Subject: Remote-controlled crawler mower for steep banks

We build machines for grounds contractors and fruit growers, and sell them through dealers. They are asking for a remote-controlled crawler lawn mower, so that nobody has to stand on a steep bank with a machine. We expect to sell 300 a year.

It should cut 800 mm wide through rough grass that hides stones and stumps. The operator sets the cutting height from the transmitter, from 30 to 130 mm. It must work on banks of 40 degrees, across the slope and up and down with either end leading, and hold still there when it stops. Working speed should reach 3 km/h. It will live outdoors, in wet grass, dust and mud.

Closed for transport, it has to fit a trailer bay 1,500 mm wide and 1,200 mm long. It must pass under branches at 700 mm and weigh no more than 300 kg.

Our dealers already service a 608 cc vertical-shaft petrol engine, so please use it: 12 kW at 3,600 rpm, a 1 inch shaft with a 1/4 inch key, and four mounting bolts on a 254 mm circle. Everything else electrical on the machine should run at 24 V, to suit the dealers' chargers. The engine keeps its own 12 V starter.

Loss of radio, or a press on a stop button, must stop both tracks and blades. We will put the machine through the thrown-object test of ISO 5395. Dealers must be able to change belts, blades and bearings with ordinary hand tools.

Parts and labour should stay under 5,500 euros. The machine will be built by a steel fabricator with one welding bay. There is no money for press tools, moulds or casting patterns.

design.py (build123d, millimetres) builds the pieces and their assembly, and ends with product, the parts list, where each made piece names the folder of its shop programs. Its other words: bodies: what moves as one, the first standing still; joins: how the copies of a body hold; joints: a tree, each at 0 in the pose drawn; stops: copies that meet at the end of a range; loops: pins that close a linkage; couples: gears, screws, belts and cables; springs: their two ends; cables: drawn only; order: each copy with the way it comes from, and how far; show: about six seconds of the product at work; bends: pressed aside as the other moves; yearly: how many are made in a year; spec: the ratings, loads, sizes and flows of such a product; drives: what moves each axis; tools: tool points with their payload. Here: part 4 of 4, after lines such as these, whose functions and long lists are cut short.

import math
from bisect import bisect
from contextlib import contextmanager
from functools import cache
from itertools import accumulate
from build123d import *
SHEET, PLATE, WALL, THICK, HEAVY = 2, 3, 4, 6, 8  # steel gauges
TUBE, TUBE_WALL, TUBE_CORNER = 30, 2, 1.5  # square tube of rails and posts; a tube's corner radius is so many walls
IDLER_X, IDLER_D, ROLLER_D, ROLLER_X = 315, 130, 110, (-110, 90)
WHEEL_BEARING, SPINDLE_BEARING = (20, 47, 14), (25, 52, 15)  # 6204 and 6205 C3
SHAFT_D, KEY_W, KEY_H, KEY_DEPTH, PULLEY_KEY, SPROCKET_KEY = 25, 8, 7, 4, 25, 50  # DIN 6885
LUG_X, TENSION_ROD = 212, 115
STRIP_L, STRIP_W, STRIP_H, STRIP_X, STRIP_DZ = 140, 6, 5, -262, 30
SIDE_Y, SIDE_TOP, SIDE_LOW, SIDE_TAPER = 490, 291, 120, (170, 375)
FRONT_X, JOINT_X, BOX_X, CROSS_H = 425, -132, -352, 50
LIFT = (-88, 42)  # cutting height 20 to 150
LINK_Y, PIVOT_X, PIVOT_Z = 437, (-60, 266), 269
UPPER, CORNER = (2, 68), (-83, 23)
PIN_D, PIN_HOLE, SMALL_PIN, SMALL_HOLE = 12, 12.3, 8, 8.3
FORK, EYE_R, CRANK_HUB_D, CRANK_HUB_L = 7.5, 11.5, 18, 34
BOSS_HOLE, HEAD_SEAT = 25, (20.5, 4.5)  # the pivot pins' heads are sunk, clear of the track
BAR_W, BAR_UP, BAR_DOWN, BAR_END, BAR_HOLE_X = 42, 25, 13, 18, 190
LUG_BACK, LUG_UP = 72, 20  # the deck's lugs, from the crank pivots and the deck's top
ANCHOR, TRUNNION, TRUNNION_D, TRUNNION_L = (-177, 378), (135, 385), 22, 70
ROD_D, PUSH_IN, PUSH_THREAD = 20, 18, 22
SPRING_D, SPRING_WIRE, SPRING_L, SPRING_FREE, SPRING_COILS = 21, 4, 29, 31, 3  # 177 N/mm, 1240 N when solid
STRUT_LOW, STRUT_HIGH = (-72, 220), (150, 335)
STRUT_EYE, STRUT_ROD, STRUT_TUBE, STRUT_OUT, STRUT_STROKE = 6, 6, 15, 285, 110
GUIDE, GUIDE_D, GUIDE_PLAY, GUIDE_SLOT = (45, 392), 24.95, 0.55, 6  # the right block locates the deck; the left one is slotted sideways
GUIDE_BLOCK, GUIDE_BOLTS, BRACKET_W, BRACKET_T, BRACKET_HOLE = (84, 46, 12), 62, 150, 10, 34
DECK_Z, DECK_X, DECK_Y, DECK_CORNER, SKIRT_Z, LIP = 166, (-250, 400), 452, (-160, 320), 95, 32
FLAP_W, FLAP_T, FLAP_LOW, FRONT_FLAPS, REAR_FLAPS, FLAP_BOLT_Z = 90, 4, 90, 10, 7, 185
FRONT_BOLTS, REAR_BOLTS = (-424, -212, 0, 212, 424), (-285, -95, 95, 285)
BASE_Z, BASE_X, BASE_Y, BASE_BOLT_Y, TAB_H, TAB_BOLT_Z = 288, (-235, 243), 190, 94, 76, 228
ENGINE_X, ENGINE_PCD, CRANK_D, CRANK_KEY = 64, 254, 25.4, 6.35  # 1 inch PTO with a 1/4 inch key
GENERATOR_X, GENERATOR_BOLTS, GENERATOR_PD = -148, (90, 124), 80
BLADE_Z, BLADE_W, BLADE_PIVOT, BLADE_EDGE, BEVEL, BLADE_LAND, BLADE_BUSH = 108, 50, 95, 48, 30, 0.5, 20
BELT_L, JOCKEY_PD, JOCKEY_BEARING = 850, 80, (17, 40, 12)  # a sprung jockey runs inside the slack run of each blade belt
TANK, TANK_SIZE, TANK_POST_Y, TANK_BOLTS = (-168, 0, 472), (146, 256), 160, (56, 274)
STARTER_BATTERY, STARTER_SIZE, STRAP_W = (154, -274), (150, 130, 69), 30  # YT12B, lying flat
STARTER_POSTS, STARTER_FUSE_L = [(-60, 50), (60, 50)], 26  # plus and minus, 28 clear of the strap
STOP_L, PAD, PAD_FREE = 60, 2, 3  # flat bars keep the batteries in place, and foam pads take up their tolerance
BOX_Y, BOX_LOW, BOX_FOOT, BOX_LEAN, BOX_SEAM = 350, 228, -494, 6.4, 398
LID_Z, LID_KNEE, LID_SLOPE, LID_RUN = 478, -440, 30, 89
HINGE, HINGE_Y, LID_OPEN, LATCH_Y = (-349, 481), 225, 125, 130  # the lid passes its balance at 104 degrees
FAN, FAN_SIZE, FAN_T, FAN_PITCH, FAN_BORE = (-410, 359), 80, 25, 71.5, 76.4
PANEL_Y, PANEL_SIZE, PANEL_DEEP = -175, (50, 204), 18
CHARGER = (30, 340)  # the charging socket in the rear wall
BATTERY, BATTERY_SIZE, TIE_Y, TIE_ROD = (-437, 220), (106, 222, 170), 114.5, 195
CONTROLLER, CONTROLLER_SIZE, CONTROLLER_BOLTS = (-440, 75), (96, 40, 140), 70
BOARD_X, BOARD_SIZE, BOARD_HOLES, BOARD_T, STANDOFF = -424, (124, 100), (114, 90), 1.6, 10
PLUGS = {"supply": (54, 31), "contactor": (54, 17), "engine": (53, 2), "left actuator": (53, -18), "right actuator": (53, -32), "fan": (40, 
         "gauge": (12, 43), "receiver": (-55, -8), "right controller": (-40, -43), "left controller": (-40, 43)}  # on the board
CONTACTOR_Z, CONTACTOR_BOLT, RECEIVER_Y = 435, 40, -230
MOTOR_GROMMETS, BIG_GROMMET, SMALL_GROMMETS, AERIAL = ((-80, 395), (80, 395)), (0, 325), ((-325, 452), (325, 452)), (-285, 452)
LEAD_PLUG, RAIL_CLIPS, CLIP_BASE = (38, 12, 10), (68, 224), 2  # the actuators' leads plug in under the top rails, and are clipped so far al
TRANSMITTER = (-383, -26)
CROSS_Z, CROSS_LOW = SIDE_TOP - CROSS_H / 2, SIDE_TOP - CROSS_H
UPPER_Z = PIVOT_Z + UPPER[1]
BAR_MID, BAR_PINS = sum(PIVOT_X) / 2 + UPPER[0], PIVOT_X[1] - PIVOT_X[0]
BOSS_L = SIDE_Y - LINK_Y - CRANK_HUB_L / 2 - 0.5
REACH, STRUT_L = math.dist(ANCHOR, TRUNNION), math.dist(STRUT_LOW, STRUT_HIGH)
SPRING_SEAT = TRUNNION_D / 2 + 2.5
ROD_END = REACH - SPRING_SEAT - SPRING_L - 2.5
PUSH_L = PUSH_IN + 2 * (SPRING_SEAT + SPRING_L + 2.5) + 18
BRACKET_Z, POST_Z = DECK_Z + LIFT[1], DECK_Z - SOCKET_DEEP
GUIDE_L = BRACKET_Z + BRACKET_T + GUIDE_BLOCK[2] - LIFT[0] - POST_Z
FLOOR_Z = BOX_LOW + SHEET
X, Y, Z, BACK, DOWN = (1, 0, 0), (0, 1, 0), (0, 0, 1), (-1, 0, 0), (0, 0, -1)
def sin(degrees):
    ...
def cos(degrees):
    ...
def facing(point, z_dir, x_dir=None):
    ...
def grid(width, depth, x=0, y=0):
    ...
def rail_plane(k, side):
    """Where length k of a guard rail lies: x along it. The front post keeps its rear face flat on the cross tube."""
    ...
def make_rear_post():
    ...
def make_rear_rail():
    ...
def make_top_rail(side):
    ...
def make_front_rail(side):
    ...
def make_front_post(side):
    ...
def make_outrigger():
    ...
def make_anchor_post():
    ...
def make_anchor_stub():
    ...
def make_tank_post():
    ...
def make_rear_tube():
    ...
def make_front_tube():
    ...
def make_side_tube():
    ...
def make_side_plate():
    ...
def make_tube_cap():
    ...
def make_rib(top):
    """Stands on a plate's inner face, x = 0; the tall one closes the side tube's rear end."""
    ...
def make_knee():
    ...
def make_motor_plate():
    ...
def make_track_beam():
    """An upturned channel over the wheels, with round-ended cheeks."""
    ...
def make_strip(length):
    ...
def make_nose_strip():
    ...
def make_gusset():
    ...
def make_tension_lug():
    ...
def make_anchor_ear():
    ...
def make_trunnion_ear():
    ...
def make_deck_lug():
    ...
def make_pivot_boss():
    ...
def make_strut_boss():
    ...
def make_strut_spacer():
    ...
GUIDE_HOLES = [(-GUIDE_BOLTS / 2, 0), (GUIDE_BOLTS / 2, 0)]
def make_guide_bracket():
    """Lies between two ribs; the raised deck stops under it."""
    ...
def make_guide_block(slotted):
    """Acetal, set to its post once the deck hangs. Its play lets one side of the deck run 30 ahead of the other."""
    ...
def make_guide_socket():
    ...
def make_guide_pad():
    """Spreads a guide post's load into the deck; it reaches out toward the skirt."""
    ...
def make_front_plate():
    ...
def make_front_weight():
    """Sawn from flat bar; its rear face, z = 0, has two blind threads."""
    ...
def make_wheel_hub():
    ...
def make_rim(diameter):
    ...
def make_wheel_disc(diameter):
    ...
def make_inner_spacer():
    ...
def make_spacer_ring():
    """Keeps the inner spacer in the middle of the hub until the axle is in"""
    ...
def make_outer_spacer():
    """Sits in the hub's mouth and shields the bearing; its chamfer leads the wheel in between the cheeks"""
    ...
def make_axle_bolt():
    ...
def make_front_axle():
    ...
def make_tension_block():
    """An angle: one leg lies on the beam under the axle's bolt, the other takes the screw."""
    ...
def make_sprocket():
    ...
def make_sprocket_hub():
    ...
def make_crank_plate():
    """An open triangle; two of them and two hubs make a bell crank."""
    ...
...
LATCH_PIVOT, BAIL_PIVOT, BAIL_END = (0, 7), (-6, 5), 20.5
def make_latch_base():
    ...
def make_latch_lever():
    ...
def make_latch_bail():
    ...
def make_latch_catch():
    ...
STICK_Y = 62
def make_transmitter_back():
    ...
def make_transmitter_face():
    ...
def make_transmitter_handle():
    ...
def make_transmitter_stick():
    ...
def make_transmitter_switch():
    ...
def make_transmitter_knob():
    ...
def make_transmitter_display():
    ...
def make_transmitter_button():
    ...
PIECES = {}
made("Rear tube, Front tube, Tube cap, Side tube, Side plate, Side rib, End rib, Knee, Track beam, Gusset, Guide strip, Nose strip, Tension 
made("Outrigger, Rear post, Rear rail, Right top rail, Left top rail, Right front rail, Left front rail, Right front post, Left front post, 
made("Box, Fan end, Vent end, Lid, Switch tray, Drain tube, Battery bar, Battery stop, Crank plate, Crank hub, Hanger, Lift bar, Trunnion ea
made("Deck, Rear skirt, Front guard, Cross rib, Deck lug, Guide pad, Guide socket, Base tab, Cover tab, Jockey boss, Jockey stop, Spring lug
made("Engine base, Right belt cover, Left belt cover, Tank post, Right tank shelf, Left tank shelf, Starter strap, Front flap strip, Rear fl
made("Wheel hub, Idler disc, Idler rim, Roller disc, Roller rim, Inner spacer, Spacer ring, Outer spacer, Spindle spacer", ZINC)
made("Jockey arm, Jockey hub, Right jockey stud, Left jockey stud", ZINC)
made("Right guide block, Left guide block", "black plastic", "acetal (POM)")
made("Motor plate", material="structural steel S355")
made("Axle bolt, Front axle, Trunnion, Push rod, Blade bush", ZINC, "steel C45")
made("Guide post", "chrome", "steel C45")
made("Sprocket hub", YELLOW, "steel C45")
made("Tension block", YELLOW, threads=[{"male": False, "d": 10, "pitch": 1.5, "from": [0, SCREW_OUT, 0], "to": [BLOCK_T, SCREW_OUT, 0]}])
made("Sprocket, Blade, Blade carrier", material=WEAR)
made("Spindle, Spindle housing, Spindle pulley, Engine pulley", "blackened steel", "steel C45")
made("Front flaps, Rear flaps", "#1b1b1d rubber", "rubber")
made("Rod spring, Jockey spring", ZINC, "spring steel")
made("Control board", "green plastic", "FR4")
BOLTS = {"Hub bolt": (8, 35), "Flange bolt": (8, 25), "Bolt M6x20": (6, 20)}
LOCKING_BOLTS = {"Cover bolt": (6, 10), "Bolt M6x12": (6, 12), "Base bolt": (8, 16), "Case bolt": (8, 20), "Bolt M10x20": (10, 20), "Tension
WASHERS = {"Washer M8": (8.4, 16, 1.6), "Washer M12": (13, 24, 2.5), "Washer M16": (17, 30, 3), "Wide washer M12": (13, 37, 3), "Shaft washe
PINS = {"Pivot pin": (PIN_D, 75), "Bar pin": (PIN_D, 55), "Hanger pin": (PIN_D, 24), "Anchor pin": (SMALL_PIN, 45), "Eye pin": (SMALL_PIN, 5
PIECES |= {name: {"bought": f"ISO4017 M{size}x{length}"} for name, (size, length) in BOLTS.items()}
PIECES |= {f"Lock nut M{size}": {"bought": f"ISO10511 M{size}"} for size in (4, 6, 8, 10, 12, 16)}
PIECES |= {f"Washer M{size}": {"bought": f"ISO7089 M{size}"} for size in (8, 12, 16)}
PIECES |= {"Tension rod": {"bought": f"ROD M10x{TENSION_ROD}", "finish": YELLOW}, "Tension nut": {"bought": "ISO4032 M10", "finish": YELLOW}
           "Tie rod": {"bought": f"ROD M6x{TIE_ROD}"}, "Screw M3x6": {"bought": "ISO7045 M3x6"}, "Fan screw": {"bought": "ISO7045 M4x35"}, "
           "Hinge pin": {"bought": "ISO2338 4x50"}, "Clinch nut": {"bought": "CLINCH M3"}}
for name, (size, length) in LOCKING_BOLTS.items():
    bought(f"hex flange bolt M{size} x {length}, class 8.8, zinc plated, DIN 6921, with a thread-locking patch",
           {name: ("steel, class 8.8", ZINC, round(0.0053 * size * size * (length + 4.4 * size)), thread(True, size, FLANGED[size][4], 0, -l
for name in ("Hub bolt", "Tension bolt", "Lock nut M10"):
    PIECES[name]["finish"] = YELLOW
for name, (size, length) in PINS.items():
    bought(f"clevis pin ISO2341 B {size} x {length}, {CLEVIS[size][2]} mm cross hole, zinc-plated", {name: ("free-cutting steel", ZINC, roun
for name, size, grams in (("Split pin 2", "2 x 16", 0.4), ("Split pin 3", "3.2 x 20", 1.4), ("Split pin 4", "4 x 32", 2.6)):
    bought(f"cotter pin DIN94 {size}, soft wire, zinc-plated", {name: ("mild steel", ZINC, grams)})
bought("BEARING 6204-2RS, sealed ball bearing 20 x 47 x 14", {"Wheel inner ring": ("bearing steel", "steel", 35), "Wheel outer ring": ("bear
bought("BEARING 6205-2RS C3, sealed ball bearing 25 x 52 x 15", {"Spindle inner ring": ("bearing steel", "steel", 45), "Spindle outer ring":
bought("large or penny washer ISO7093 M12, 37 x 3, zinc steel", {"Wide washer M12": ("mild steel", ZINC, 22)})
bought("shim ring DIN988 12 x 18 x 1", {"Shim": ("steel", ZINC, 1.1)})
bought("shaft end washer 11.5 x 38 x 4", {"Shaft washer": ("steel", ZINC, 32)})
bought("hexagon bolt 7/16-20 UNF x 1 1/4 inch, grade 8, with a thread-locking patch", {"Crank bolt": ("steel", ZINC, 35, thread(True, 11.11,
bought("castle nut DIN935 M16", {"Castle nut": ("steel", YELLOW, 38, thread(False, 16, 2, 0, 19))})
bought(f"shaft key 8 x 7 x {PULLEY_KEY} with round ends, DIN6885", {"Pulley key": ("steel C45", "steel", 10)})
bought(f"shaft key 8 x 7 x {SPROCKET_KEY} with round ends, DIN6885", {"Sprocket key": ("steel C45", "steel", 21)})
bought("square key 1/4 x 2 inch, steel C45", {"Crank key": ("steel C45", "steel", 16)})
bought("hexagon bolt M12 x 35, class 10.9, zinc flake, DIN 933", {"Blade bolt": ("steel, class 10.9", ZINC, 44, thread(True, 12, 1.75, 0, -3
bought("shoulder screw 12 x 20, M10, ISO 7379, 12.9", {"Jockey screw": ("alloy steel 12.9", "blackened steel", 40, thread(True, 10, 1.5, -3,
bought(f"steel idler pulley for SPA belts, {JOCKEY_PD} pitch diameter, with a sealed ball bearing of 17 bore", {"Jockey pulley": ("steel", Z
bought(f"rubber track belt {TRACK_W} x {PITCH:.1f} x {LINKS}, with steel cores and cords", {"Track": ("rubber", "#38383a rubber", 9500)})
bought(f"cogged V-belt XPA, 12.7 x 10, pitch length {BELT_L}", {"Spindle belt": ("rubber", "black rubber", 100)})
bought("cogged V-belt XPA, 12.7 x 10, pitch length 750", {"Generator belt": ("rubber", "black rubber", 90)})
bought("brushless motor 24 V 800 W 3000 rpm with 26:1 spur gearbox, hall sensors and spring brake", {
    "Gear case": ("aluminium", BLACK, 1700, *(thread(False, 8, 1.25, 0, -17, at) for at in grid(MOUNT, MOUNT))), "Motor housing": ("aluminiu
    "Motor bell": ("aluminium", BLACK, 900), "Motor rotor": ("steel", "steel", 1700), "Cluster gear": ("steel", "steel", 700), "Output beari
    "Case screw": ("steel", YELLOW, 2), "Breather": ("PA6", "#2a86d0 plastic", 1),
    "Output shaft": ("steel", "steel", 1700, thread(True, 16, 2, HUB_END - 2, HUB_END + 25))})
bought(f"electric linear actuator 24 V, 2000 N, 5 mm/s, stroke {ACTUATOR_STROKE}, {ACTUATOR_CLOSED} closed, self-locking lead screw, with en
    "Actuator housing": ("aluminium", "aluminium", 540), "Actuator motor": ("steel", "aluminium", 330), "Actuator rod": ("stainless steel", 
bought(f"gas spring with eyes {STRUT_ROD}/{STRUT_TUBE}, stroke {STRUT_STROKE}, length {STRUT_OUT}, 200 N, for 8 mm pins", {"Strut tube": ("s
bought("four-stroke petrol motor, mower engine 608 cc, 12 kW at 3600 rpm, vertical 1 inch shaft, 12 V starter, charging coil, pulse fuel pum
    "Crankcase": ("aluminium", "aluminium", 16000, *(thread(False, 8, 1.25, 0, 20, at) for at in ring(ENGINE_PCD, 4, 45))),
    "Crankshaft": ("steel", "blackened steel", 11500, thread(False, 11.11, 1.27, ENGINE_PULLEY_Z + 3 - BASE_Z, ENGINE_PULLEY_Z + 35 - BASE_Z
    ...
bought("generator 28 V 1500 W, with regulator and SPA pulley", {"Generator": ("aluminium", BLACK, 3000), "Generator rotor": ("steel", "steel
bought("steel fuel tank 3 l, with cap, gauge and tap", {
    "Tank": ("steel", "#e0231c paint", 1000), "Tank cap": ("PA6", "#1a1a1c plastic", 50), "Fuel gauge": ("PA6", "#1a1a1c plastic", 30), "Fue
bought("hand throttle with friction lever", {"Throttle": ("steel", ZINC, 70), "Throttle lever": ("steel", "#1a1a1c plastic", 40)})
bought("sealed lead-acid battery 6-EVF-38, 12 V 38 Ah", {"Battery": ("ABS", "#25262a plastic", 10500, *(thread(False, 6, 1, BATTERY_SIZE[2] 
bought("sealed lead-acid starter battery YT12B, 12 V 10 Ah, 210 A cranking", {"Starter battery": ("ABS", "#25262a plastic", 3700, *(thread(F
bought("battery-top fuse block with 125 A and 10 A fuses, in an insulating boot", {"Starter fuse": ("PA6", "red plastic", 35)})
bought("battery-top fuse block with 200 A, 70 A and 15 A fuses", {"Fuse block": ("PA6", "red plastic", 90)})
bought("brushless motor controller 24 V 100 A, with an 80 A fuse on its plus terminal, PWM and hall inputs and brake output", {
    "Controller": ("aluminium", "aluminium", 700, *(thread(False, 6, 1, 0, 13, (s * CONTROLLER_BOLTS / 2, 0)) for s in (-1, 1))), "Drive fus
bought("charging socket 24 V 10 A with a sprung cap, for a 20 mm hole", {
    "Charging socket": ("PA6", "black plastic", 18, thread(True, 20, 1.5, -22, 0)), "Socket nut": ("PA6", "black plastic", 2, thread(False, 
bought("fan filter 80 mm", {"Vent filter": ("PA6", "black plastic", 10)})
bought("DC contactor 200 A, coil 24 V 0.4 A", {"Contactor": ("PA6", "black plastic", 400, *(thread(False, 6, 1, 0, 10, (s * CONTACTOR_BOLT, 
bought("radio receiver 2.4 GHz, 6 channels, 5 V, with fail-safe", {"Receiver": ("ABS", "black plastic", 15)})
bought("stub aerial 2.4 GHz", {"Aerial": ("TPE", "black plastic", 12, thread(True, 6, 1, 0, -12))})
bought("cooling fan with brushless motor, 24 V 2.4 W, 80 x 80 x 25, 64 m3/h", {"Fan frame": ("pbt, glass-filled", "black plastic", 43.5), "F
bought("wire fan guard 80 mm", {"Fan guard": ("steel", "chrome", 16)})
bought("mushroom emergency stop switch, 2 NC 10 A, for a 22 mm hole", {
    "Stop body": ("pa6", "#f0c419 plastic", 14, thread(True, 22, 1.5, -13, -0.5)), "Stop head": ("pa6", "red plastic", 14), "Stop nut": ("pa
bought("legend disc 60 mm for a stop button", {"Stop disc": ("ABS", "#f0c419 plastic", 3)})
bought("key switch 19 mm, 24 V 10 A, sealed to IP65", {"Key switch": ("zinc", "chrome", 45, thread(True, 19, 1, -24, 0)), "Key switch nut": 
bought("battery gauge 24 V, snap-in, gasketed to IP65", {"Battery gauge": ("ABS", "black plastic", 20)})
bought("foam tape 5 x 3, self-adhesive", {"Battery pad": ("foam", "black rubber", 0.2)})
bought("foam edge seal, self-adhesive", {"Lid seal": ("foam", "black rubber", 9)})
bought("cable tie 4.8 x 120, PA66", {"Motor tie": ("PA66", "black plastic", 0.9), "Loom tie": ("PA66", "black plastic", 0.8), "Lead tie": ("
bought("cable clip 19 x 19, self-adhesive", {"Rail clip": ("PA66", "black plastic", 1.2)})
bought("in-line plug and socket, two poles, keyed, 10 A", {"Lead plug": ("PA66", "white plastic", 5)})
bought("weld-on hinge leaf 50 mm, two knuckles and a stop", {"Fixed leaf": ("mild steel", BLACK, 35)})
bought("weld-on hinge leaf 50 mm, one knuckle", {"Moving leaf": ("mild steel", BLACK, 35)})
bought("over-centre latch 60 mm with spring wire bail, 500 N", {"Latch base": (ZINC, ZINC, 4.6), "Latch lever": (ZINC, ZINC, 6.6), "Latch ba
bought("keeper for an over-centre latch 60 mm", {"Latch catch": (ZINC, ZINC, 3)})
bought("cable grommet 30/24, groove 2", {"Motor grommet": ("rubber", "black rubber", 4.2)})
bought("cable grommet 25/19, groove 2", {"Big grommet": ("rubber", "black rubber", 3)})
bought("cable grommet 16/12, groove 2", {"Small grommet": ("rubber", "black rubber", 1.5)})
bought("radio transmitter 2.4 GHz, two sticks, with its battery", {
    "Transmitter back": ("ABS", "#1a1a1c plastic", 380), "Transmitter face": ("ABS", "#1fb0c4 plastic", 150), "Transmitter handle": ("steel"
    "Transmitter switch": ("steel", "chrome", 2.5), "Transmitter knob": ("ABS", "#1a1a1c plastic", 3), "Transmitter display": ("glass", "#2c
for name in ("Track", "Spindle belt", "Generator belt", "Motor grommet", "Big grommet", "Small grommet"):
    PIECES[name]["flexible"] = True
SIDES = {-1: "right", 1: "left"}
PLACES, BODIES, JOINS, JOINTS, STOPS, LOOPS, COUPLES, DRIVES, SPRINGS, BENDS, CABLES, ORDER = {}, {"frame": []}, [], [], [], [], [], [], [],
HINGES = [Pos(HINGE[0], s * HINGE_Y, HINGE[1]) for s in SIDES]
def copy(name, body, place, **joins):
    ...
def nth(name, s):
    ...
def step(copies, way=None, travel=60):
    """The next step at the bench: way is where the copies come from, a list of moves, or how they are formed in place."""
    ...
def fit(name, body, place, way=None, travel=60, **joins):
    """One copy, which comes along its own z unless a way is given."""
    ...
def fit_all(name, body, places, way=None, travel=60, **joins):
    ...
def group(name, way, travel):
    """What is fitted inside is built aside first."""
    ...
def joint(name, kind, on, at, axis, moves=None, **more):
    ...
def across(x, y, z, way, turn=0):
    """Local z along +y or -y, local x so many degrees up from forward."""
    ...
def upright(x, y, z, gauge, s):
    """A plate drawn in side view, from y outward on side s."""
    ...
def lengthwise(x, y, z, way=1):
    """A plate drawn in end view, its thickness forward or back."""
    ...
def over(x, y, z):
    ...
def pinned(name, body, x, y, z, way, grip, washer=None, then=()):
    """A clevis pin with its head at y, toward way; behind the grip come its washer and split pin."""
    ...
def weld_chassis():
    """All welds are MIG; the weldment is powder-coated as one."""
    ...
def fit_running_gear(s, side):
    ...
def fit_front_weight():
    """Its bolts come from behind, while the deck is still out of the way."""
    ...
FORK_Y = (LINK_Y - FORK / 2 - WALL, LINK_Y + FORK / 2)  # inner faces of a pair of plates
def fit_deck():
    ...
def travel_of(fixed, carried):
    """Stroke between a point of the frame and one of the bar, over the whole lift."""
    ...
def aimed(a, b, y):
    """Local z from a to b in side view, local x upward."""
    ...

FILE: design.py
def fit_lift(s, side):
    """Two bell cranks and a bar make a parallelogram; the deck hangs from the cranks, and the actuator pushes the bar."""
    y, out, bar, fork = s * LINK_Y, (0, s, 0), f"{side} bar", FORK + 2 * WALL
    post = Pos(GUIDE[0], s * GUIDE[1], 0)
    guide = fit(f"{side.title()} guide block", "frame", post * Pos(0, 0, BRACKET_Z + BRACKET_T), travel=110)
    fit_all("Case bolt", "frame", [post * Pos(u, v, BRACKET_Z + BRACKET_T + GUIDE_BLOCK[2]) for u, v in GUIDE_HOLES], [(0, 0, 90), (0, s * 150, 0)])
    washer = fit("Shaft washer", "deck", post * Pos(0, 0, POST_Z + GUIDE_L), travel=30)
    fit("Bolt M10x20", "deck", post * Pos(0, 0, POST_Z + GUIDE_L + 4), travel=30)
    STOPS.extend({"joint": "lift", "at": end, "between": pair} for end, pair in zip(LIFT, ([washer, guide], ["Deck-1", nth("Guide bracket", s)])))
    strut = aimed(STRUT_LOW, STRUT_HIGH, y)
    step([copy("Strut tube", f"{side} strut", strut), copy("Strut rod", f"{side} strut rod", strut)], Z, 150)
    pinned("Strut pin", "frame", STRUT_LOW[0], s * SIDE_Y, STRUT_LOW[1], s, SIDE_Y - LINK_Y + STRUT_EYE / 2, "Washer M8")
    for x, which in zip(PIVOT_X, ("rear", "front")):
        crank, hanger, corner, lug = f"{side} {which} crank", f"{side} {which} hanger", (x + CORNER[0], PIVOT_Z + CORNER[1]), (x - LUG_BACK, DECK_Z + LUG_UP)
        with group(crank, Z, 130):
            plates = [fit("Crank plate", crank, upright(x, FORK_Y[0], PIVOT_Z, WALL, s))]
            hubs = fit_all("Crank hub", crank, [across(x + u, y - s * CRANK_HUB_L / 2, PIVOT_Z + v, s) for u, v in ((0, 0), UPPER)], weld=plates)
            fit("Crank plate", crank, upright(x, FORK_Y[1], PIVOT_Z, WALL, s), out, weld=hubs)
            fit("Hanger", hanger, upright(lug[0], LINK_Y - THICK / 2, lug[1], THICK, s), BACK)
            pinned("Hanger pin", crank, corner[0], y + s * fork / 2, corner[1], s, fork, "Shim")
        pinned("Pivot pin", "frame", x, s * (SIDE_Y - HEAD_SEAT[1]), PIVOT_Z, s, BOSS_L - HEAD_SEAT[1] + 0.5 + CRANK_HUB_L, "Washer M12")
        pinned("Hanger pin", "deck", lug[0], y - s * fork / 2, lug[1], -s, fork, "Shim", [(0, -s * 20, 0), (0, 0, 250), (0, s * 60, 0)])
        joint(crank, "hinge", "frame", (x, y, PIVOT_Z), Y)
        joint(hanger, "hinge", crank, (corner[0], y, corner[1]), Y)
        LOOPS.append({"between": [hanger, "deck"], "at": [lug[0], y, lug[1]], "axis": Y})
    arm, rod = aimed(ANCHOR, TRUNNION, y), f"{side} actuator rod"
    with group(bar, Z, 50):
        channel = fit("Lift bar", bar, Pos(BAR_MID, y, UPPER_Z))
        fit_all("Strut spacer", bar, [across(STRUT_HIGH[0], y + w * (STRUT_EYE / 2 + 0.5), STRUT_HIGH[1], w) for w in (-1, 1)], DOWN, 30, weld=channel)
        fit_all("Trunnion ear", bar, [upright(TRUNNION[0], edge, TRUNNION[1], PLATE, s) for edge in (LINK_Y - BAR_W / 2 - PLATE, LINK_Y + BAR_W / 2)], Z, weld=channel)
    for x in PIVOT_X:
        pinned("Bar pin", bar, x + UPPER[0], y + s * BAR_W / 2, UPPER_Z, s, BAR_W, "Washer M12")
    pinned("Eye pin", bar, STRUT_HIGH[0], y + s * BAR_W / 2, STRUT_HIGH[1], s, BAR_W, "Washer M8")
    step([copy("Actuator housing", f"{side} actuator", arm), copy("Actuator motor", f"{side} actuator", arm), copy("Actuator rod", rod, arm)], Z, 50)
    pinned("Anchor pin", "frame", ANCHOR[0], y - s * (TUBE / 2 + WALL), ANCHOR[1], -s, TUBE + 2 * WALL, "Washer M8", [(0, 0, 75), (0, s * 60, 0)])
    fit("Trunnion", f"{side} trunnion", arm * facing((0, -TRUNNION_L / 2, REACH), Y, Z), out, TRUNNION_L)
    with group(f"{side} cushion", Z, 40):
        for name, z in (("Washer M12", ROD_END), ("Rod spring", ROD_END + 2.5), ("Washer M12", REACH - SPRING_SEAT)):
            fit(name, rod, arm * Pos(0, 0, z))
    fit("Push rod", rod, arm * Pos(0, 0, ROD_END - PUSH_IN), travel=PUSH_L + 5)  # set with thread-locking compound
    for name, z in (("Washer M12", TRUNNION_D / 2), ("Rod spring", SPRING_SEAT), ("Washer M12", SPRING_SEAT + SPRING_L), ("Lock nut M12", SPRING_SEAT + SPRING_L + 2.5)):
        fit(name, rod, arm * Pos(0, 0, REACH + z))
    joint(bar, "hinge", f"{side} rear crank", (PIVOT_X[0] + UPPER[0], y, UPPER_Z), Y)
    LOOPS.append({"between": [bar, f"{side} front crank"], "at": [PIVOT_X[1] + UPPER[0], y, UPPER_Z], "axis": Y})
    for name, place, fixed, carried in ((f"{side} actuator", arm, ANCHOR, TRUNNION), (f"{side} strut", strut, STRUT_LOW, STRUT_HIGH)):
        joint(name, "hinge", "frame", place.position, Y)
        joint(f"{name} rod", "slide", name, place.position, Plane(place).z_dir, range=travel_of(fixed, carried))
    joint(f"{side} trunnion", "hinge", bar, (TRUNNION[0], y, TRUNNION[1]), Y)
    LOOPS.extend({"between": [rod, f"{side} trunnion"], "at": (arm * Pos(0, 0, REACH + w * TRUNNION_D / 2)).position, "axis": Plane(arm).z_dir} for w in (-1, 1))
    LOOPS.append({"between": [f"{side} strut rod", bar], "at": [STRUT_HIGH[0], y, STRUT_HIGH[1]], "axis": Y})


def terminal(k, s):
    return (CONTROLLER[0] + TERMINALS[k], s * CONTROLLER[1], FLOOR_Z + CONTROLLER_SIZE[2] + 6)


def under_rail(s, along, down=0):
    """A place under a top rail, with x along it."""
    plane = rail_plane(2, s)
    return facing(plane.origin + plane.x_dir * along, plane.x_dir.cross(Vector(Y)), plane.x_dir) * Pos(0, 0, -TUBE / 2 - down)


def fit_electrics():
    wall = BOX_X - SHEET
    fit_all("Motor grommet", "frame", [lengthwise(BOX_X, y, z) for y, z in MOTOR_GROMMETS], travel=10)
    fit("Big grommet", "frame", lengthwise(BOX_X, *BIG_GROMMET), travel=10)
    fit_all("Small grommet", "frame", [lengthwise(BOX_X, y, z) for y, z in SMALL_GROMMETS], travel=10)
    fan = across(FAN[0], -BOX_Y, FAN[1], -1)
    blower = step([copy("Fan frame", "frame", fan), copy("Fan rotor", "fan", fan)], (0, -1, 0))
    fit("Fan guard", "frame", fan * Pos(0, 0, FAN_T))
    fit_all("Fan screw", "frame", [fan * Pos(x, y, FAN_T + 2) for x, y in grid(FAN_PITCH, FAN_PITCH)])
    fit_all("Lock nut M4", "frame", [fan * over(x, y, -SHEET) for x, y in grid(FAN_PITCH, FAN_PITCH)])
    outlet = across(FAN[0], BOX_Y, FAN[1], 1)
    fit("Vent filter", "frame", outlet * over(0, 0, -SHEET))
    fit_all("Vent screw", "frame", [outlet * Pos(x, y, 0) for x, y in grid(FAN_PITCH, FAN_PITCH)], travel=15)
    fit_all("Lock nut M4", "frame", [outlet * over(x, y, -SHEET - PLATE) for x, y in grid(FAN_PITCH, FAN_PITCH)])
    joint("fan", "hinge", "frame", fan.position, Y)
    DRIVES.append({"joint": "fan", "by": blower, "rated": 0.005, "peak": 0.01, "speed": 18000})
    fit("Control board", "frame", Pos(BOARD_X, 0, BOX_LOW + STANDOFF), travel=250)
    fit_all("Screw M3x6", "frame", [Pos(x, y, BOX_LOW + STANDOFF + BOARD_T) for x, y in grid(*BOARD_HOLES, BOARD_X)])
    fit("Charging socket", "frame", on_rear(*CHARGER), travel=30)
    fit("Socket nut", "frame", on_rear(*CHARGER) * over(0, 0, -SHEET), travel=25)
    for s in SIDES:
        step([copy("Controller", "frame", Pos(CONTROLLER[0], s * CONTROLLER[1], FLOOR_Z)), copy("Drive fuse", "frame", Pos(*terminal(0, s)))], Z, 250)
    fit_all("Bolt M6x12", "frame", [over(x, y, BOX_LOW) for x, y in CONTROLLER_HOLES])
    for s in SIDES:
        fit("Battery pad", "frame", lengthwise(BATTERY[0] + BATTERY_SIZE[0] / 2 + PAD, s * BATTERY[1], FLOOR_Z + STRIP_H / 2, -1), travel=10, glue=nth("Battery stop", s))
    fit_all("Battery", "frame", [Pos(BATTERY[0], s * BATTERY[1], FLOOR_Z) for s in SIDES], travel=250)
    top = FLOOR_Z + BATTERY_SIZE[2]
    fit_all("Battery bar", "frame", [Pos(BATTERY[0], s * BATTERY[1], top) for s in SIDES])
    fit_all("Tie rod", "frame", [Pos(x, y, (BOX_LOW + top + WALL + TIE_ROD) / 2) for x, y in TIE_BOLTS], travel=TIE_ROD)
    fit_all("Lock nut M6", "frame", [over(x, y, BOX_LOW) for x, y in TIE_BOLTS])
    fit_all("Lock nut M6", "frame", [Pos(x, y, top + WALL) for x, y in TIE_BOLTS])
    post = Pos(BATTERY[0] + POSTS[0][0], BATTERY[1] + POSTS[0][1], top + 6)
    fit("Fuse block", "frame", post)
    fit("Bolt M6x20", "frame", post * Pos(0, 0, 12))
    fit("Contactor", "frame", lengthwise(wall, 0, CONTACTOR_Z, -1), Z)
    fit_all("Bolt M6x12", "frame", [lengthwise(BOX_X, s * CONTACTOR_BOLT, CONTACTOR_Z) for s in SIDES], travel=20)
    fit("Receiver", "frame", lengthwise(wall, RECEIVER_Y, CONTACTOR_Z, -1), travel=20, glue="Box-1")
    fit("Aerial", "frame", lengthwise(BOX_X, *AERIAL), travel=20)
    fit("Lock nut M6", "frame", lengthwise(wall, *AERIAL, -1), travel=20)
    fit_all("Motor tie", "frame", [lengthwise(wall - 2.5, y, z, -1) for y, z in MOTOR_GROMMETS], "tied")
    fit("Loom tie", "frame", lengthwise(wall - 2.5, *BIG_GROMMET, -1), "tied")
    fit_all("Lead tie", "frame", [lengthwise(wall - 2.5, y, z, -1) for y, z in SMALL_GROMMETS], "tied")
    for s, side in SIDES.items():
        fit_all("Rail clip", "frame", [under_rail(s, along) for along in RAIL_CLIPS], DOWN, 20, glue=f"{side.title()} top rail-1")
        fit("Lead plug", "frame", under_rail(s, RAIL_CLIPS[0], CLIP_BASE), rail_plane(2, s).x_dir, 35)


def fit_lid():
    x, z = rear_wall(BOX_SEAM, SHEET / 2)
    fit("Lid seal", "frame", Pos(BOX_X, 0, WALL_TOP) * Rot(0, 0, 180), travel=15, glue="Box-1")
    fit("Lid seal", "frame", Pos(x, 0, z) * Rot(0, -BOX_LEAN, 0) * Pos(-SHEET / 2, 0, 0), travel=15, glue="Box-1")
    stop, outward = on_slope(0, -1), Plane(on_slope(0)).z_dir
    with group("lid", (-1, 0, 0.9), 120):
        lid = fit("Lid", "lid", Pos())
        fit_all("Clinch nut", "lid", [on_rear(s * LATCH_Y) * over(u, v, -SHEET) for s in SIDES for u, v in CATCH_HOLES], travel=10, press=lid)
        panel = fit("Switch tray", "lid", on_slope(PANEL_Y, SHEET + PANEL_DEEP) * Rot(180, 0, 0), weld=lid)
        fit_all("Drain tube", "lid", DRAINS, (sin(LID_SLOPE), 0, -cos(LID_SLOPE)), 30, weld=[panel, lid])
        fit_all("Moving leaf", "lid", HINGES, weld=lid)
        fit("Key switch", "lid", on_slope(PANEL_Y + KEY_Y, PANEL_DEEP))
        fit("Key switch nut", "lid", on_slope(PANEL_Y + KEY_Y, PANEL_DEEP + SHEET) * Rot(180, 0, 0))
        fit("Battery gauge", "lid", on_slope(PANEL_Y + GAUGE_Y, PANEL_DEEP), snap=panel)
        fit("Stop disc", "lid", on_slope(0))
        button = step([copy("Stop head", "stop button", stop), copy("Stop body", "lid", stop)], outward)
        fit("Stop nut", "lid", stop * over(0, 0, -STOP_PANEL))
        fit("Stop contacts", "lid", stop, -outward)
        for s in SIDES:
            fit("Latch catch", "lid", on_rear(s * LATCH_Y))
            fit_all("Screw M3x6", "lid", [on_rear(s * LATCH_Y) * Pos(u, v, 1) for u, v in CATCH_HOLES])
    joint("stop button", "slide", "lid", stop.position, -outward, range=[0, 5], holds_by=button)
    opened = {}
    for s, side in SIDES.items():
        fit("Hinge pin", "frame", across(HINGE[0], s * (HINGE_Y - 25), HINGE[1], s), travel=52, press=nth("Fixed leaf", s))
        latch = on_rear(s * LATCH_Y)
        lever, base, _ = step([copy("Latch lever", f"{side} latch", latch), copy("Latch base", "frame", latch), copy("Latch bail", f"{side} bail", latch)], Plane(latch).z_dir, 30)
        fit_all("Screw M3x6", "frame", [latch * Pos(u, v, 1) for u, v in LATCH_HOLES], travel=8)
        axis = Plane(latch).y_dir
        joint(f"{side} latch", "hinge", "frame", (latch * Pos(LATCH_PIVOT[0], 0, LATCH_PIVOT[1])).position, axis, range=[0, 100], after={f"{side} bail": 120}, holds_by=[lever, base])
        joint(f"{side} bail", "hinge", f"{side} latch", (latch * Pos(BAIL_PIVOT[0], 0, BAIL_PIVOT[1])).position, -axis, range=[0, 150], holds_by="hand")
        opened |= {f"{side} latch": 100, f"{side} bail": 140}
    joint("lid", "hinge", "frame", (HINGE[0], 0, HINGE[1]), Y, range=[0, LID_OPEN], after=opened, holds_by="hand")  # a hand lifts it; fully open, it rests on its stop
    STOPS.append({"joint": "lid", "at": LID_OPEN, "between": ["Fixed leaf-1", "Moving leaf-1"]})


def lay_transmitter():
    place = Pos(*TRANSMITTER, LID_Z)
    parts = [("back", Pos()), ("face", Pos()), ("display", Pos()), ("handle", Pos()), ("handle", Rot(0, 0, 180)), *(("stick", Pos(0, s * STICK_Y, 43)) for s in SIDES),
             *(("switch", Pos(30, y, 48)) for y in (-54, -36, -18, 18, 36, 54)), ("knob", Pos(29, 0, 48)), *(("button", Pos(-28, y, 48)) for y in (-24, -12, 0, 12, 24))]
    step([copy(f"Transmitter {name}", "transmitter", place * spot) for name, spot in parts], Z)
    joint("transmitter", "slide", "lid", place.position, (-0.8, 0, 0.5), range=[0, 400], loose=True)


weld_chassis()
for s, side in SIDES.items():
    fit_running_gear(s, side)
fit_front_weight()
joint("lift", "slide", "frame", (GUIDE[0], 0, DECK_Z), Z, "deck", range=list(LIFT))
DRIVES.append({"joint": "lift", "by": ["Actuator housing-1", "Actuator rod-1"], "rated": 1700, "peak": 1700, "speed": 5.7, "brake": True})
with group("deck", DOWN, 600):
    fit_deck()
for s, side in SIDES.items():
    fit_lift(s, side)
for s in SIDES:
    step([nth("Track", s)], "wound")
fit_electrics()
fit_lid()
lay_transmitter()


# 24 V, 200 A: two 12 V batteries in series, through the block's 200 A fuse to the contactor (35 mm2); from there each controller has its own pair of leads (16 mm2) and an 80 A fuse.
# 28 V, 54 A: the generator charges them through the block's 70 A fuse (10 mm2); a mains charger does so by the rear socket, through the block's 15 A fuse.
# Each track motor (39 A rated, 58 A on 45 degrees, 100 A peak): its controller, by three 10 mm2 silicone cores in an orange sleeve; its hall sensors and brake by a black cable beside it.
# 24 V, 10 A: from the block's 15 A fuse through the board's fuse and the key switch to the board: a pair of 16 A relays for the lift actuators (3 A each), fan, gauge, contactor coil.
# 5 V, 0.2 A: the board's regulator, for the processor, the tilt sensor and the receiver; speed, direction and brake go to each controller by a four-core lead.
# 12 V, 150 A: the starter battery, charged by the engine's own coil, through a 125 A slow fuse on its post and the solenoid to the starter; the board's start and kill relays reach the engine by one loom.
# 12 V, 4 A: from a 10 A fuse on the same post, by a red lead (1.5 mm2) and that loom, through the start relay to the solenoid's coil.
# Stop: the button's contacts feed the lift relays and the coils of the contactor and of the run relay, which grounds the ignition when it drops; the brakes close without current.
# Tilt: beyond 44 degrees with either end leading, or 50 across the slope, the board stops the engine and lets the tracks run only downhill.
RED, DARK, ORANGE = "red rubber", "black rubber", "#f2571b rubber"


def cable(d, finish, *route):
    """Points along its way; a body's name among them holds for the points after it."""
    body, held = "frame", []
    for item in route:
        if isinstance(item, str):
            body = item
        else:
            held.append((body, Vector(item)))
    ways = [(held[k][1] - held[max(k - 1, 0)][1], held[min(k + 1, len(held) - 1)][1] - held[k][1]) for k in range(len(held))]
    ways = [sum((way.normalized() for way in pair if way.length), Vector()).normalized() for pair in ways]
    CABLES.append({"d": d, "finish": finish, "through": [[body, list(point), [round(v, 3) for v in way]] for (body, point), way in zip(held, ways)]})


def plug(name):
    """A lead leaves its plug on the board straight upward."""
    return [(BOARD_X + PLUGS[name][0], PLUGS[name][1], BOX_LOW + STANDOFF + BOARD_T + up) for up in (0, 30)]


def pole(k, s):
    return (BATTERY[0] + POSTS[k][0], s * (BATTERY[1] + POSTS[k][1]), FLOOR_Z + BATTERY_SIZE[2] + 6)


FUSED = {way: Vector(pole(0, 1)) + Vector(0, y, 20) for way, y in FUSE_WAYS.items()}
FEEDS = {s: Vector(terminal(0, s)) + Vector(0, 0, 12) for s in SIDES}
SOCKET_PINS = [(on_rear(*CHARGER) * Pos(0, y, -22)).position for y in (-5, 5)]
cable(11, RED, FUSED["drives"], (-414, 118, 440), (-434, 72, 446), (-432, 38, 441), (-414, 13, CONTACTOR_Z))
cable(7, RED, (-414, -13, CONTACTOR_Z), (-434, -28, 430), (-458, -56, 414), FEEDS[-1])
cable(7, RED, (-414, -13, CONTACTOR_Z), (-424, -6, 412), (-440, 16, 396), (-462, 48, 396), FEEDS[1])
cable(7, DARK, pole(0, -1), (-411, -106, 417), (-436, -82, 407), terminal(1, -1))
cable(7, DARK, pole(0, -1), (-408, -100, 418), (-416, -50, 404), (-424, 0, 386), (-442, 45, 386), terminal(1, 1))
cable(11, DARK, pole(1, 1), (-382, 284, 412), (-369, 243, 396), (-369, 180, 362), (-369, -180, 362), (-369, -243, 396), (-382, -284, 412), pole(1, -1))
cable(3, RED, SOCKET_PINS[0], (-462, 28, 350), (-430, 45, 390), (-420, 110, 428), (-416, 165, 436), FUSED["board"])
cable(3, DARK, SOCKET_PINS[1], (-468, 38, 348), (-460, 46, 376), (-460, 60, 386), terminal(1, 1))
cable(3, RED, FUSED["board"], (-382, 172, 440), (-379, 120, 432), (-380, 52, 372), *plug("supply")[::-1])
cable(3, DARK, terminal(1, 1), (-450, 60, 386), (-420, 40, 350), *plug("supply")[::-1])
cable(4, DARK, *plug("contactor"), (-380, 16, 370), (-382, 8, 411.3))
cable(4, DARK, *plug("receiver"), (-430, -20, 310), (-378, -48, 335), (-374, -150, 385), (-372, -215, 412), (-368, -225, 428))
cable(2, DARK, (-364, *AERIAL), (-378, -272, 448), (-378, -250, 442), (-368, -238, 438))
cable(3, DARK, *plug("fan"), (-374, -62, 292), (-372, -300, 310), (-378, -338, 330), (-402, -341, 352), (FAN[0], -BOX_Y, FAN[1]))
cable(5, DARK, *plug("stop"), (-396, -42, 350), (-380, -52, 385), (-372, -90, 425), (-374, -140, 455), "lid", (-400, -150, 464), (-424, -110, 460), (-440, -50, 448), (-453, -19, 428))
cable(5, DARK, *plug("key"), (-378, 0, 345), (-376, -52, 380), (-366, -130, 420), (-380, -200, 452), "lid", (-404, -205, 458), (-426, -190, 438), (-446, -162, 415), (-457.5, PANEL_Y + KEY_Y, 419.4))
cable(4, DARK, *plug("gauge"), (-384, 0, 352), (-378, -52, 372), (-378, -150, 412), (-382, -250, 440), (-378, -295, 460), "lid", (-405, -305, 462), (-432, -275, 444), (-451, -238, 425), (-461.5, PANEL_Y + GAUGE_Y, 426.3))
for s, side in SIDES.items():
    cable(15, ORANGE, terminal(3, s), *((x, s * y, z) for x, y, z in ((-392, 78, 392), (-364, 80, 398), (-346, 80, 398), (-318, 92, 401), (-288, 126, 404), (-266, 175, 385), (-259, 215, 362))))
    cable(5, DARK, *((x, s * y, z) for x, y, z in ((-392, 75, 350), (-378, 78, 380), (-362, 80, 387.5), (-348, 80, 387.5), (-325, 86, 386), (-298, 122, 370), (-275, 175, 335), (-268, 215, 325))))
    cable(4, DARK, *plug(f"{side} controller"), (-460, s * 42, 300), (CONTROLLER[0], s * 55, 320))
    joiner = [under_rail(s, RAIL_CLIPS[0] + k * LEAD_PLUG[0] / 2, CLIP_BASE + LEAD_PLUG[2] / 2).position for k in (-2, -1, 1, 2)]
    cable(6, DARK, *plug(f"{side} actuator"), *((x, s * y, z) for x, y, z in ((-367, 45, 312), (-366, 200, 345), (-381, 250, 412), (-392, 288, 446), (-383, 316, 452), (-361, 325, 452), (-348, 325, 452), (-322, 334, 460), (-292, 362, 480))), *joiner[:2])
    cable(6, DARK, *joiner[2:], *(under_rail(s, RAIL_CLIPS[1] + k * 5, CLIP_BASE + LEAD_PLUG[2] / 2).position for k in (-1, 1)), *((x, s * y, z) for x, y, z in ((-42, 380, 484), (-42, 402, 473), (-72, 410, 464), (-160, 412, 460))),
          f"{side} actuator", (-198, s * 424, 444), (-190, s * LINK_Y, 420), (-163, s * LINK_Y, 415))
cable(8, DARK, plug("engine")[0], (-386, 0, 272), (-390, -3, 299), (-381, -4.5, 318), (-359, -4.5, 325), (-342, -4.5, 325), (-316, -20, 318), (-285, -62, 272), "deck", (-250, -95, 310), (-205, -102, 335), (-110, -105, 345), (-40, -130, 400), (11, -146, 440))
for finish, up, route in ((RED, 3.5, [(-381, 20, 335), (-372, 70, 368), (-372, 115, 400), (-382, 150, 424), FUSED["generator"]]), (DARK, -3.5, [(-387, -2, 321), (-396, -28, 330), (-378, -66, 356), (-372, -92, 382), (-381, -117, 404), pole(0, -1)])):
    cable(6, finish, "deck", (GENERATOR_X - 58, 0, 330 + up), (-245, 27, 312 + up), "frame", (-280, 46, 296 + up), (-315, 22, 314 + up), (-342, 4.5, 325 + up), (-363, 4.5, 325 + up), *route)
cable(6, DARK, "deck", (*STARTER_LEADS[0], 251), (*STARTER_LEADS[0], 272), (98, -216, 318), (52, -200, 384), (32, -182, 420), (26, -161, 430))
cable(2.5, RED, "deck", *(Vector(*STARTER_LEADS[0], z) - Vector(0, 4.5, 0) for z in (251, 272)), (97, -221, 319), (49, -204, 385), (22, -187, 423), (8, -166, 438), (11, -146, 440))
cable(6, DARK, "deck", (*STARTER_LEADS[1], 241), (*STARTER_LEADS[1], 270), (190, -214, 302), (156, -190, 313), (140, -168, 313))
cable(6, RED, "deck", (41, -146, 430), (66, -162, 412), (92, -152, 380))
FUEL_LINE = (FUEL_Y, BASE_Z + FUEL_Z)
cable(9, DARK, "deck", Vector(TANK) + Vector(TAP) + Vector(0, TAP_L[1], 0), (-108, FUEL_Y - 6, FUEL_LINE[1]), (ENGINE_X + FILTER_X[0], *FUEL_LINE))  # fuel hose from the tap to the filter
cable(9, DARK, "deck", (ENGINE_X + PUMP_X[1], *FUEL_LINE), (84, FUEL_Y, 390), (110, 176, 356), (160, 158, 340), (200, 124, 355))  # and from the pump to the carburettor
cable(5, DARK, "deck", (TANK[0] + 16, THROTTLE_BOLTS[1] + 18, 458), (-95, 204, 440), (-10, 200, 418), (52, 186, 420), (96, 132, 406), (150, 102, 395), (194, 90, 388))  # throttle cable


def placed(name, piece):
    return [place * piece for place in PLACES[name]]


if __name__ == "__main__":
    assembly = Compound(children=[
        *placed("Rear tube", make_rear_tube()),  # Rear tube
        *placed("Motor plate", make_motor_plate()),  # Motor plate
        *placed("Side plate", make_side_plate()),  # Side plate
        *placed("Side tube", make_side_tube()),  # Side tube
        *placed("Side rib", make_rib(CROSS_LOW)),  # Side rib
        *placed("End rib", make_rib(SIDE_TOP)),  # End rib
        *placed("Knee", make_knee()),  # Knee
        *placed("Track beam", make_track_beam()),  # Track beam
        *placed("Gusset", make_gusset()),  # Gusset
        *placed("Guide strip", make_strip(STRIP_L)),  # Guide strip
        *placed("Nose strip", make_nose_strip()),  # Nose strip
        *placed("Tension lug", make_tension_lug()),  # Tension lug
        *placed("Pivot boss", make_pivot_boss()),  # Pivot boss
        *placed("Strut boss", make_strut_boss()),  # Strut boss
        *placed("Guide bracket", make_guide_bracket()),  # Guide bracket
        *placed("Anchor stub", make_anchor_stub()),  # Anchor stub
        *placed("Anchor post", make_anchor_post()),  # Anchor post
        *placed("Anchor ear", make_anchor_ear()),  # Anchor ear
        *placed("Tube cap", make_tube_cap()),  # Tube cap
        *placed("Front tube", make_front_tube()),  # Front tube
        *placed("Box", make_box()),  # Box
        *placed("Battery stop", make_strip(STOP_L)),  # Battery stop
        *placed("Fan end", make_box_end(True)),  # Fan end
        *placed("Vent end", make_box_end(False)),  # Vent end
        *placed("Outrigger", make_outrigger()),  # Outrigger
        *placed("Rear post", make_rear_post()),  # Rear post
        *placed("Rear rail", make_rear_rail()),  # Rear rail
        *placed("Right top rail", make_top_rail(-1)),  # Right top rail
        *placed("Right front rail", make_front_rail(-1)),  # Right front rail
        *placed("Right front post", make_front_post(-1)),  # Right front post
        *placed("Left top rail", make_top_rail(1)),  # Left top rail
        *placed("Left front rail", make_front_rail(1)),  # Left front rail
        *placed("Left front post", make_front_post(1)),  # Left front post
        *placed("Front plate", make_front_plate()),  # Front plate
        *placed("Front weight", make_front_weight()),  # Front weight
        *placed("Wheel hub", make_wheel_hub()),  # Wheel hub
        *placed("Idler disc", make_wheel_disc(IDLER_D)),  # Idler disc
        *placed("Idler rim", make_rim(IDLER_D)),  # Idler rim
        *placed("Inner spacer", make_inner_spacer()),  # Inner spacer
        *placed("Spacer ring", make_spacer_ring()),  # Spacer ring
        *placed("Outer spacer", make_outer_spacer()),  # Outer spacer
        *placed("Axle bolt", make_axle_bolt()),  # Axle bolt
        *placed("Roller disc", make_wheel_disc(ROLLER_D)),  # Roller disc
        *placed("Roller rim", make_rim(ROLLER_D)),  # Roller rim
        *placed("Front axle", make_front_axle()),  # Front axle
        *placed("Tension block", make_tension_block()),  # Tension block
        *placed("Sprocket hub", make_sprocket_hub()),  # Sprocket hub
        *placed("Sprocket", make_sprocket()),  # Sprocket
        *placed("Deck", make_deck()),  # Deck
        *placed("Rear skirt", make_rear_skirt()),  # Rear skirt
        *placed("Front guard", make_front_guard()),  # Front guard
        *placed("Cross rib", make_cross_rib()),  # Cross rib
        *placed("Deck lug", make_deck_lug()),  # Deck lug
        *placed("Base tab", make_base_tab()),  # Base tab
        *placed("Cover tab", make_cover_tab()),  # Cover tab
        *placed("Guide pad", make_guide_pad()),  # Guide pad
        *placed("Guide socket", make_guide_socket()),  # Guide socket
        *placed("Jockey boss", make_jockey_boss()),  # Jockey boss
        *placed("Jockey stop", make_jockey_stop()),  # Jockey stop
        *placed("Spring lug", make_spring_lug()),  # Spring lug
        *placed("Jockey arm", make_jockey_arm()),  # Jockey arm
        *placed("Jockey hub", make_jockey_hub()),  # Jockey hub
        *placed("Right jockey stud", make_jockey_stud(-1)),  # Right jockey stud
        *placed("Left jockey stud", make_jockey_stud(1)),  # Left jockey stud

        *placed("Jockey spring", make_jockey_spring()),  # Jockey spring
        *placed("Front flaps", make_flaps(FRONT_FLAPS, FRONT_BOLTS)),  # Front flaps
        *placed("Front flap strip", make_flap_strip(FRONT_FLAPS, FRONT_BOLTS)),  # Front flap strip
        *placed("Rear flaps", make_flaps(REAR_FLAPS, REAR_BOLTS)),  # Rear flaps
        *placed("Rear flap strip", make_flap_strip(REAR_FLAPS, REAR_BOLTS)),  # Rear flap strip
        *placed("Spindle housing", make_spindle_housing()),  # Spindle housing
        *placed("Spindle spacer", make_spindle_spacer()),  # Spindle spacer
        *placed("Spindle", make_spindle()),  # Spindle
        *placed("Spindle pulley", make_spindle_pulley()),  # Spindle pulley
        *placed("Blade carrier", make_blade_carrier()),  # Blade carrier
        *placed("Blade", make_blade()),  # Blade
        *placed("Blade bush", make_blade_bush()),  # Blade bush
        *placed("Engine base", make_engine_base()),  # Engine base
        *placed("Tank post", make_tank_post()),  # Tank post
        *placed("Right tank shelf", make_tank_shelf(False)),  # Right tank shelf
        *placed("Left tank shelf", make_tank_shelf(True)),  # Left tank shelf
        *placed("Engine pulley", make_engine_pulley()),  # Engine pulley
        *placed("Starter strap", make_starter_strap()),  # Starter strap
        *placed("Right belt cover", make_belt_cover(True)),  # Right belt cover
        *placed("Left belt cover", make_belt_cover(False)),  # Left belt cover
        *placed("Guide post", make_guide_post()),  # Guide post
        *placed("Right guide block", make_guide_block(False)),  # Right guide block
        *placed("Left guide block", make_guide_block(True)),  # Left guide block
        *placed("Crank plate", make_crank_plate()),  # Crank plate
        *placed("Crank hub", make_crank_hub()),  # Crank hub
        *placed("Hanger", make_hanger()),  # Hanger
        *placed("Strut spacer", make_strut_spacer()),  # Strut spacer
        *placed("Lift bar", make_lift_bar()),  # Lift bar
        *placed("Trunnion ear", make_trunnion_ear()),  # Trunnion ear
        *placed("Trunnion", make_trunnion()),  # Trunnion
        *placed("Rod spring", make_rod_spring()),  # Rod spring
        *placed("Push rod", make_push_rod()),  # Push rod
        *placed("Control board", make_control_board()),  # Control board
        *placed("Battery bar", make_battery_bar()),  # Battery bar
        *placed("Lid", make_lid()),  # Lid
        *placed("Switch tray", make_switch_tray()),  # Switch tray
        *placed("Drain tube", make_drain_tube()),  # Drain tube
        *placed("Standoff", make_standoff()),  # Standoff
        *placed("Clinch nut", make_clinch_nut()),  # Clinch nut
        *placed("Fixed leaf", make_hinge_leaf(True)),  # Fixed leaf
        *placed("Wheel outer ring", make_bearing_ring(WHEEL_BEARING, outer=True)),  # Wheel outer ring
        *placed("Wheel inner ring", make_bearing_ring(WHEEL_BEARING, outer=False)),  # Wheel inner ring
        *placed("Washer M16", make_washer(*WASHERS["Washer M16"])),  # Washer M16
        *placed("Lock nut M16", make_nut(16, lock=True)),  # Lock nut M16
        *placed("Tension rod", make_threaded_rod(10, TENSION_ROD)),  # Tension rod
        *placed("Lock nut M10", make_nut(10, lock=True)),  # Lock nut M10
        *placed("Tension nut", make_nut(10)),  # Tension nut
        *placed("Tension bolt", make_locking_bolt(*LOCKING_BOLTS["Tension bolt"])),  # Tension bolt
        *placed("Gear case", make_gear_case()),  # Gear case
        *placed("Motor housing", make_motor_housing()),  # Motor housing
        *placed("Motor stator", make_motor_stator()),  # Motor stator
        *placed("Motor bell", make_motor_bell()),  # Motor bell
        *placed("Output bearing", make_output_bearing()),  # Output bearing
        *placed("Breather", make_breather()),  # Breather
        *placed("Case screw", make_case_screw()),  # Case screw
        *placed("Motor rotor", make_motor_rotor()),  # Motor rotor
        *placed("Cluster gear", make_cluster_gear()),  # Cluster gear
        *placed("Output shaft", make_output_shaft()),  # Output shaft
        *placed("Case bolt", make_locking_bolt(*LOCKING_BOLTS["Case bolt"])),  # Case bolt
        *placed("Sprocket key", make_key(SPROCKET_KEY)),  # Sprocket key
        *placed("Hub bolt", make_bolt(*BOLTS["Hub bolt"])),  # Hub bolt
        *placed("Lock nut M8", make_nut(8, lock=True)),  # Lock nut M8
        *placed("Castle nut", make_castle_nut()),  # Castle nut
        *placed("Split pin 4", make_split_pin(3.2, 19.4, 30)),  # Split pin 4
        *placed("Track", make_track()),  # Track
        *placed("Lock nut M6", make_nut(6, lock=True)),  # Lock nut M6
        *placed("Bolt M6x20", make_bolt(*BOLTS["Bolt M6x20"])),  # Bolt M6x20
        *placed("Spindle outer ring", make_bearing_ring(SPINDLE_BEARING, outer=True)),  # Spindle outer ring
        *placed("Spindle inner ring", make_bearing_ring(SPINDLE_BEARING, outer=False)),  # Spindle inner ring
        *placed("Flange bolt", make_bolt(*BOLTS["Flange bolt"])),  # Flange bolt
        *placed("Washer M8", make_washer(*WASHERS["Washer M8"])),  # Washer M8
        *placed("Pulley key", make_key(PULLEY_KEY)),  # Pulley key
        *placed("Shaft washer", make_washer(*WASHERS["Shaft washer"])),  # Shaft washer
        *placed("Bolt M10x20", make_locking_bolt(*LOCKING_BOLTS["Bolt M10x20"])),  # Bolt M10x20
        *placed("Blade bolt", make_bolt(12, 35)),  # Blade bolt
        *placed("Lock nut M12", make_nut(12, lock=True)),  # Lock nut M12
        *placed("Wide washer M12", make_washer(*WASHERS["Wide washer M12"])),  # Wide washer M12
        *placed("Carrier bolt", make_locking_bolt(*LOCKING_BOLTS["Carrier bolt"])),  # Carrier bolt
        *placed("Jockey screw", make_shoulder_screw()),  # Jockey screw
        *placed("Jockey pulley", make_jockey_pulley()),  # Jockey pulley
        *placed("Jockey ring", make_bearing_ring(JOCKEY_BEARING, outer=False)),  # Jockey ring
        *placed("Generator", make_generator()),  # Generator
        *placed("Generator rotor", make_generator_rotor()),  # Generator rotor
        *placed("Crankcase", make_crankcase()),  # Crankcase
        *placed("Shroud", make_shroud()),  # Shroud
        *placed("Fan screen", make_fan_screen()),  # Fan screen
        *placed("Valve cover", make_valve_cover()),  # Valve cover
        *placed("Air cleaner", make_air_cleaner()),  # Air cleaner
        *placed("Muffler", make_muffler()),  # Muffler
        *placed("Muffler guard", make_muffler_guard()),  # Muffler guard
        *placed("Starter", make_starter()),  # Starter
        *placed("Starter nose", make_starter_nose()),  # Starter nose
        *placed("Oil filter", make_oil_filter()),  # Oil filter
        *placed("Solenoid", make_solenoid()),  # Solenoid
        *placed("Oil tubes", make_oil_tubes()),  # Oil tubes
        *placed("Fuel pump", make_fuel_pump()),  # Fuel pump
        *placed("Fuel filter", make_fuel_filter()),  # Fuel filter
        *placed("Oil cap", make_oil_cap()),  # Oil cap
        *placed("Drain cap", make_drain_cap()),  # Drain cap
        *placed("Crankshaft", make_crankshaft()),  # Crankshaft
        *placed("Crank key", make_crank_key()),  # Crank key
        *placed("Crank bolt", make_bolt(11.11, 31.75)),  # Crank bolt
        *placed("Tank", make_tank()),  # Tank
        *placed("Tank cap", make_tank_cap()),  # Tank cap
        *placed("Fuel gauge", make_fuel_gauge()),  # Fuel gauge
        *placed("Fuel tap", make_fuel_tap()),  # Fuel tap
        *placed("Tap lever", make_tap_lever()),  # Tap lever
        *placed("Bolt M6x12", make_locking_bolt(*LOCKING_BOLTS["Bolt M6x12"])),  # Bolt M6x12
        *placed("Throttle lever", make_throttle_lever()),  # Throttle lever
        *placed("Throttle", make_throttle_body()),  # Throttle
        *placed("Base bolt", make_locking_bolt(*LOCKING_BOLTS["Base bolt"])),  # Base bolt
        *placed("Spindle belt", make_belt(spindle_wheels(JOCKEY_ANGLE))),  # Spindle belt
        *placed("Generator belt", make_belt(GENERATOR_WHEELS)),  # Generator belt
        *placed("Battery pad", make_battery_pad()),  # Battery pad
        *placed("Starter battery", make_battery(STARTER_SIZE, STARTER_POSTS)),  # Starter battery
        *placed("Starter fuse", make_starter_fuse()),  # Starter fuse
        *placed("Cover bolt", make_locking_bolt(*LOCKING_BOLTS["Cover bolt"])),  # Cover bolt
        *placed("Post bolt", make_locking_bolt(*LOCKING_BOLTS["Post bolt"])),  # Post bolt
        *placed("Strut tube", make_strut_tube()),  # Strut tube
        *placed("Strut rod", make_strut_rod()),  # Strut rod
        *placed("Strut pin", make_clevis_pin(*PINS["Strut pin"])),  # Strut pin
        *placed("Split pin 2", make_split_pin(1.8, SMALL_PIN, 16)),  # Split pin 2
        *placed("Hanger pin", make_clevis_pin(*PINS["Hanger pin"])),  # Hanger pin
        *placed("Shim", make_washer(*WASHERS["Shim"])),  # Shim
        *placed("Split pin 3", make_split_pin(2.8, PIN_D, 20)),  # Split pin 3
        *placed("Pivot pin", make_clevis_pin(*PINS["Pivot pin"])),  # Pivot pin
        *placed("Bar pin", make_clevis_pin(*PINS["Bar pin"])),  # Bar pin
        *placed("Washer M12", make_washer(*WASHERS["Washer M12"])),  # Washer M12
        *placed("Eye pin", make_clevis_pin(*PINS["Eye pin"])),  # Eye pin
        *placed("Actuator housing", make_actuator_housing()),  # Actuator housing
        *placed("Actuator motor", make_actuator_motor()),  # Actuator motor
        *placed("Actuator rod", make_actuator_rod()),  # Actuator rod
        *placed("Anchor pin", make_clevis_pin(*PINS["Anchor pin"])),  # Anchor pin
        *placed("Motor grommet", make_grommet(30, 24, SHEET)),  # Motor grommet
        *placed("Big grommet", make_grommet(25, 19, SHEET)),  # Big grommet
        *placed("Small grommet", make_grommet(16, 12, SHEET)),  # Small grommet
        *placed("Fan frame", make_fan_frame()),  # Fan frame
        *placed("Fan rotor", make_fan_rotor()),  # Fan rotor
        *placed("Fan guard", make_fan_guard()),  # Fan guard
        *placed("Fan screw", make_pan_screw(4, 35)),  # Fan screw
        *placed("Vent filter", make_vent_filter()),  # Vent filter
        *placed("Vent screw", make_pan_screw(4, 12)),  # Vent screw
        *placed("Lock nut M4", make_nut(4, lock=True)),  # Lock nut M4
        *placed("Screw M3x6", make_pan_screw(3, 6)),  # Screw M3x6
        *placed("Controller", make_controller()),  # Controller
        *placed("Drive fuse", make_drive_fuse()),  # Drive fuse
        *placed("Charging socket", make_charging_socket()),  # Charging socket
        *placed("Socket nut", make_washer(20, 27, 5)),  # Socket nut
        *placed("Battery", make_battery(BATTERY_SIZE, POSTS)),  # Battery
        *placed("Tie rod", make_threaded_rod(6, TIE_ROD)),  # Tie rod
        *placed("Fuse block", make_fuse_block()),  # Fuse block
        *placed("Contactor", make_contactor()),  # Contactor
        *placed("Receiver", make_receiver()),  # Receiver
        *placed("Aerial", make_aerial()),  # Aerial
        *placed("Motor tie", make_cable_tie(21)),  # Motor tie
        *placed("Loom tie", make_cable_tie(18)),  # Loom tie
        *placed("Lead tie", make_cable_tie(6)),  # Lead tie
        *placed("Lead plug", make_lead_plug()),  # Lead plug
        *placed("Rail clip", make_rail_clip()),  # Rail clip
        *placed("Lid seal", make_lid_seal()),  # Lid seal
        *placed("Moving leaf", make_hinge_leaf(False)),  # Moving leaf
        *placed("Key switch", make_key_switch()),  # Key switch
        *placed("Key switch nut", make_washer(19, 25, 4)),  # Key switch nut
        *placed("Battery gauge", make_battery_gauge()),  # Battery gauge
        *placed("Stop disc", make_washer(22.3, 60, 1)),  # Stop disc
        *placed("Stop head", make_stop_head()),  # Stop head
        *placed("Stop body", make_stop_body()),  # Stop body
        *placed("Stop nut", make_washer(22, 29, 6)),  # Stop nut
        *placed("Stop contacts", make_stop_contacts()),  # Stop contacts
        *placed("Latch catch", make_latch_catch()),  # Latch catch
        *placed("Hinge pin", make_hinge_pin()),  # Hinge pin
        *placed("Latch lever", make_latch_lever()),  # Latch lever
        *placed("Latch base", make_latch_base()),  # Latch base
        *placed("Latch bail", make_latch_bail()),  # Latch bail
        *placed("Transmitter back", make_transmitter_back()),  # Transmitter back
        *placed("Transmitter face", make_transmitter_face()),  # Transmitter face
        *placed("Transmitter display", make_transmitter_display()),  # Transmitter display
        *placed("Transmitter handle", make_transmitter_handle()),  # Transmitter handle
        *placed("Transmitter stick", make_transmitter_stick()),  # Transmitter stick
        *placed("Transmitter switch", make_transmitter_switch()),  # Transmitter switch
        *placed("Transmitter knob", make_transmitter_knob()),  # Transmitter knob
        *placed("Transmitter button", make_transmitter_button()),  # Transmitter button
    ])

product = {
    "name": "Radio-controlled tracked slope mower",
    "yearly": 300,
    "pieces": PIECES,
    "bodies": BODIES,
    "joins": JOINS,
    "joints": JOINTS,
    "stops": STOPS,
    "loops": LOOPS,
    "couples": COUPLES,
    "springs": SPRINGS,
    "bends": BENDS,
    "drives": DRIVES,
    "tools": [{"on": "Deck-1", "at": [ENGINE_X, 0, BLADE_Z], "payload_kg": 4}],  # the middle of the cut; fuel and oil are all that the deck carries
    "cables": CABLES,
    "order": ORDER,
    "show": [{"move": {"crankshaft": 540}, "seconds": 0.8},
             {"move": {"lift": -68, "crankshaft": 1800}, "seconds": 1.4, "steady": True},
             {"move": {"right track": 540, "left track": 540, "crankshaft": 3240}, "seconds": 1.6, "steady": True},
             {"move": {"right track": 810, "left track": 270, "crankshaft": 4140}, "seconds": 1, "steady": True},
             {"move": {"lift": LIFT[1], "crankshaft": 4680}, "seconds": 1.4}],
    "spec": {"grams": 269000, "volts": 24, "loads": [{"joint": "right track", "newton_metres": 150}, {"joint": "right spindle", "newton_metres": 36}]},
}
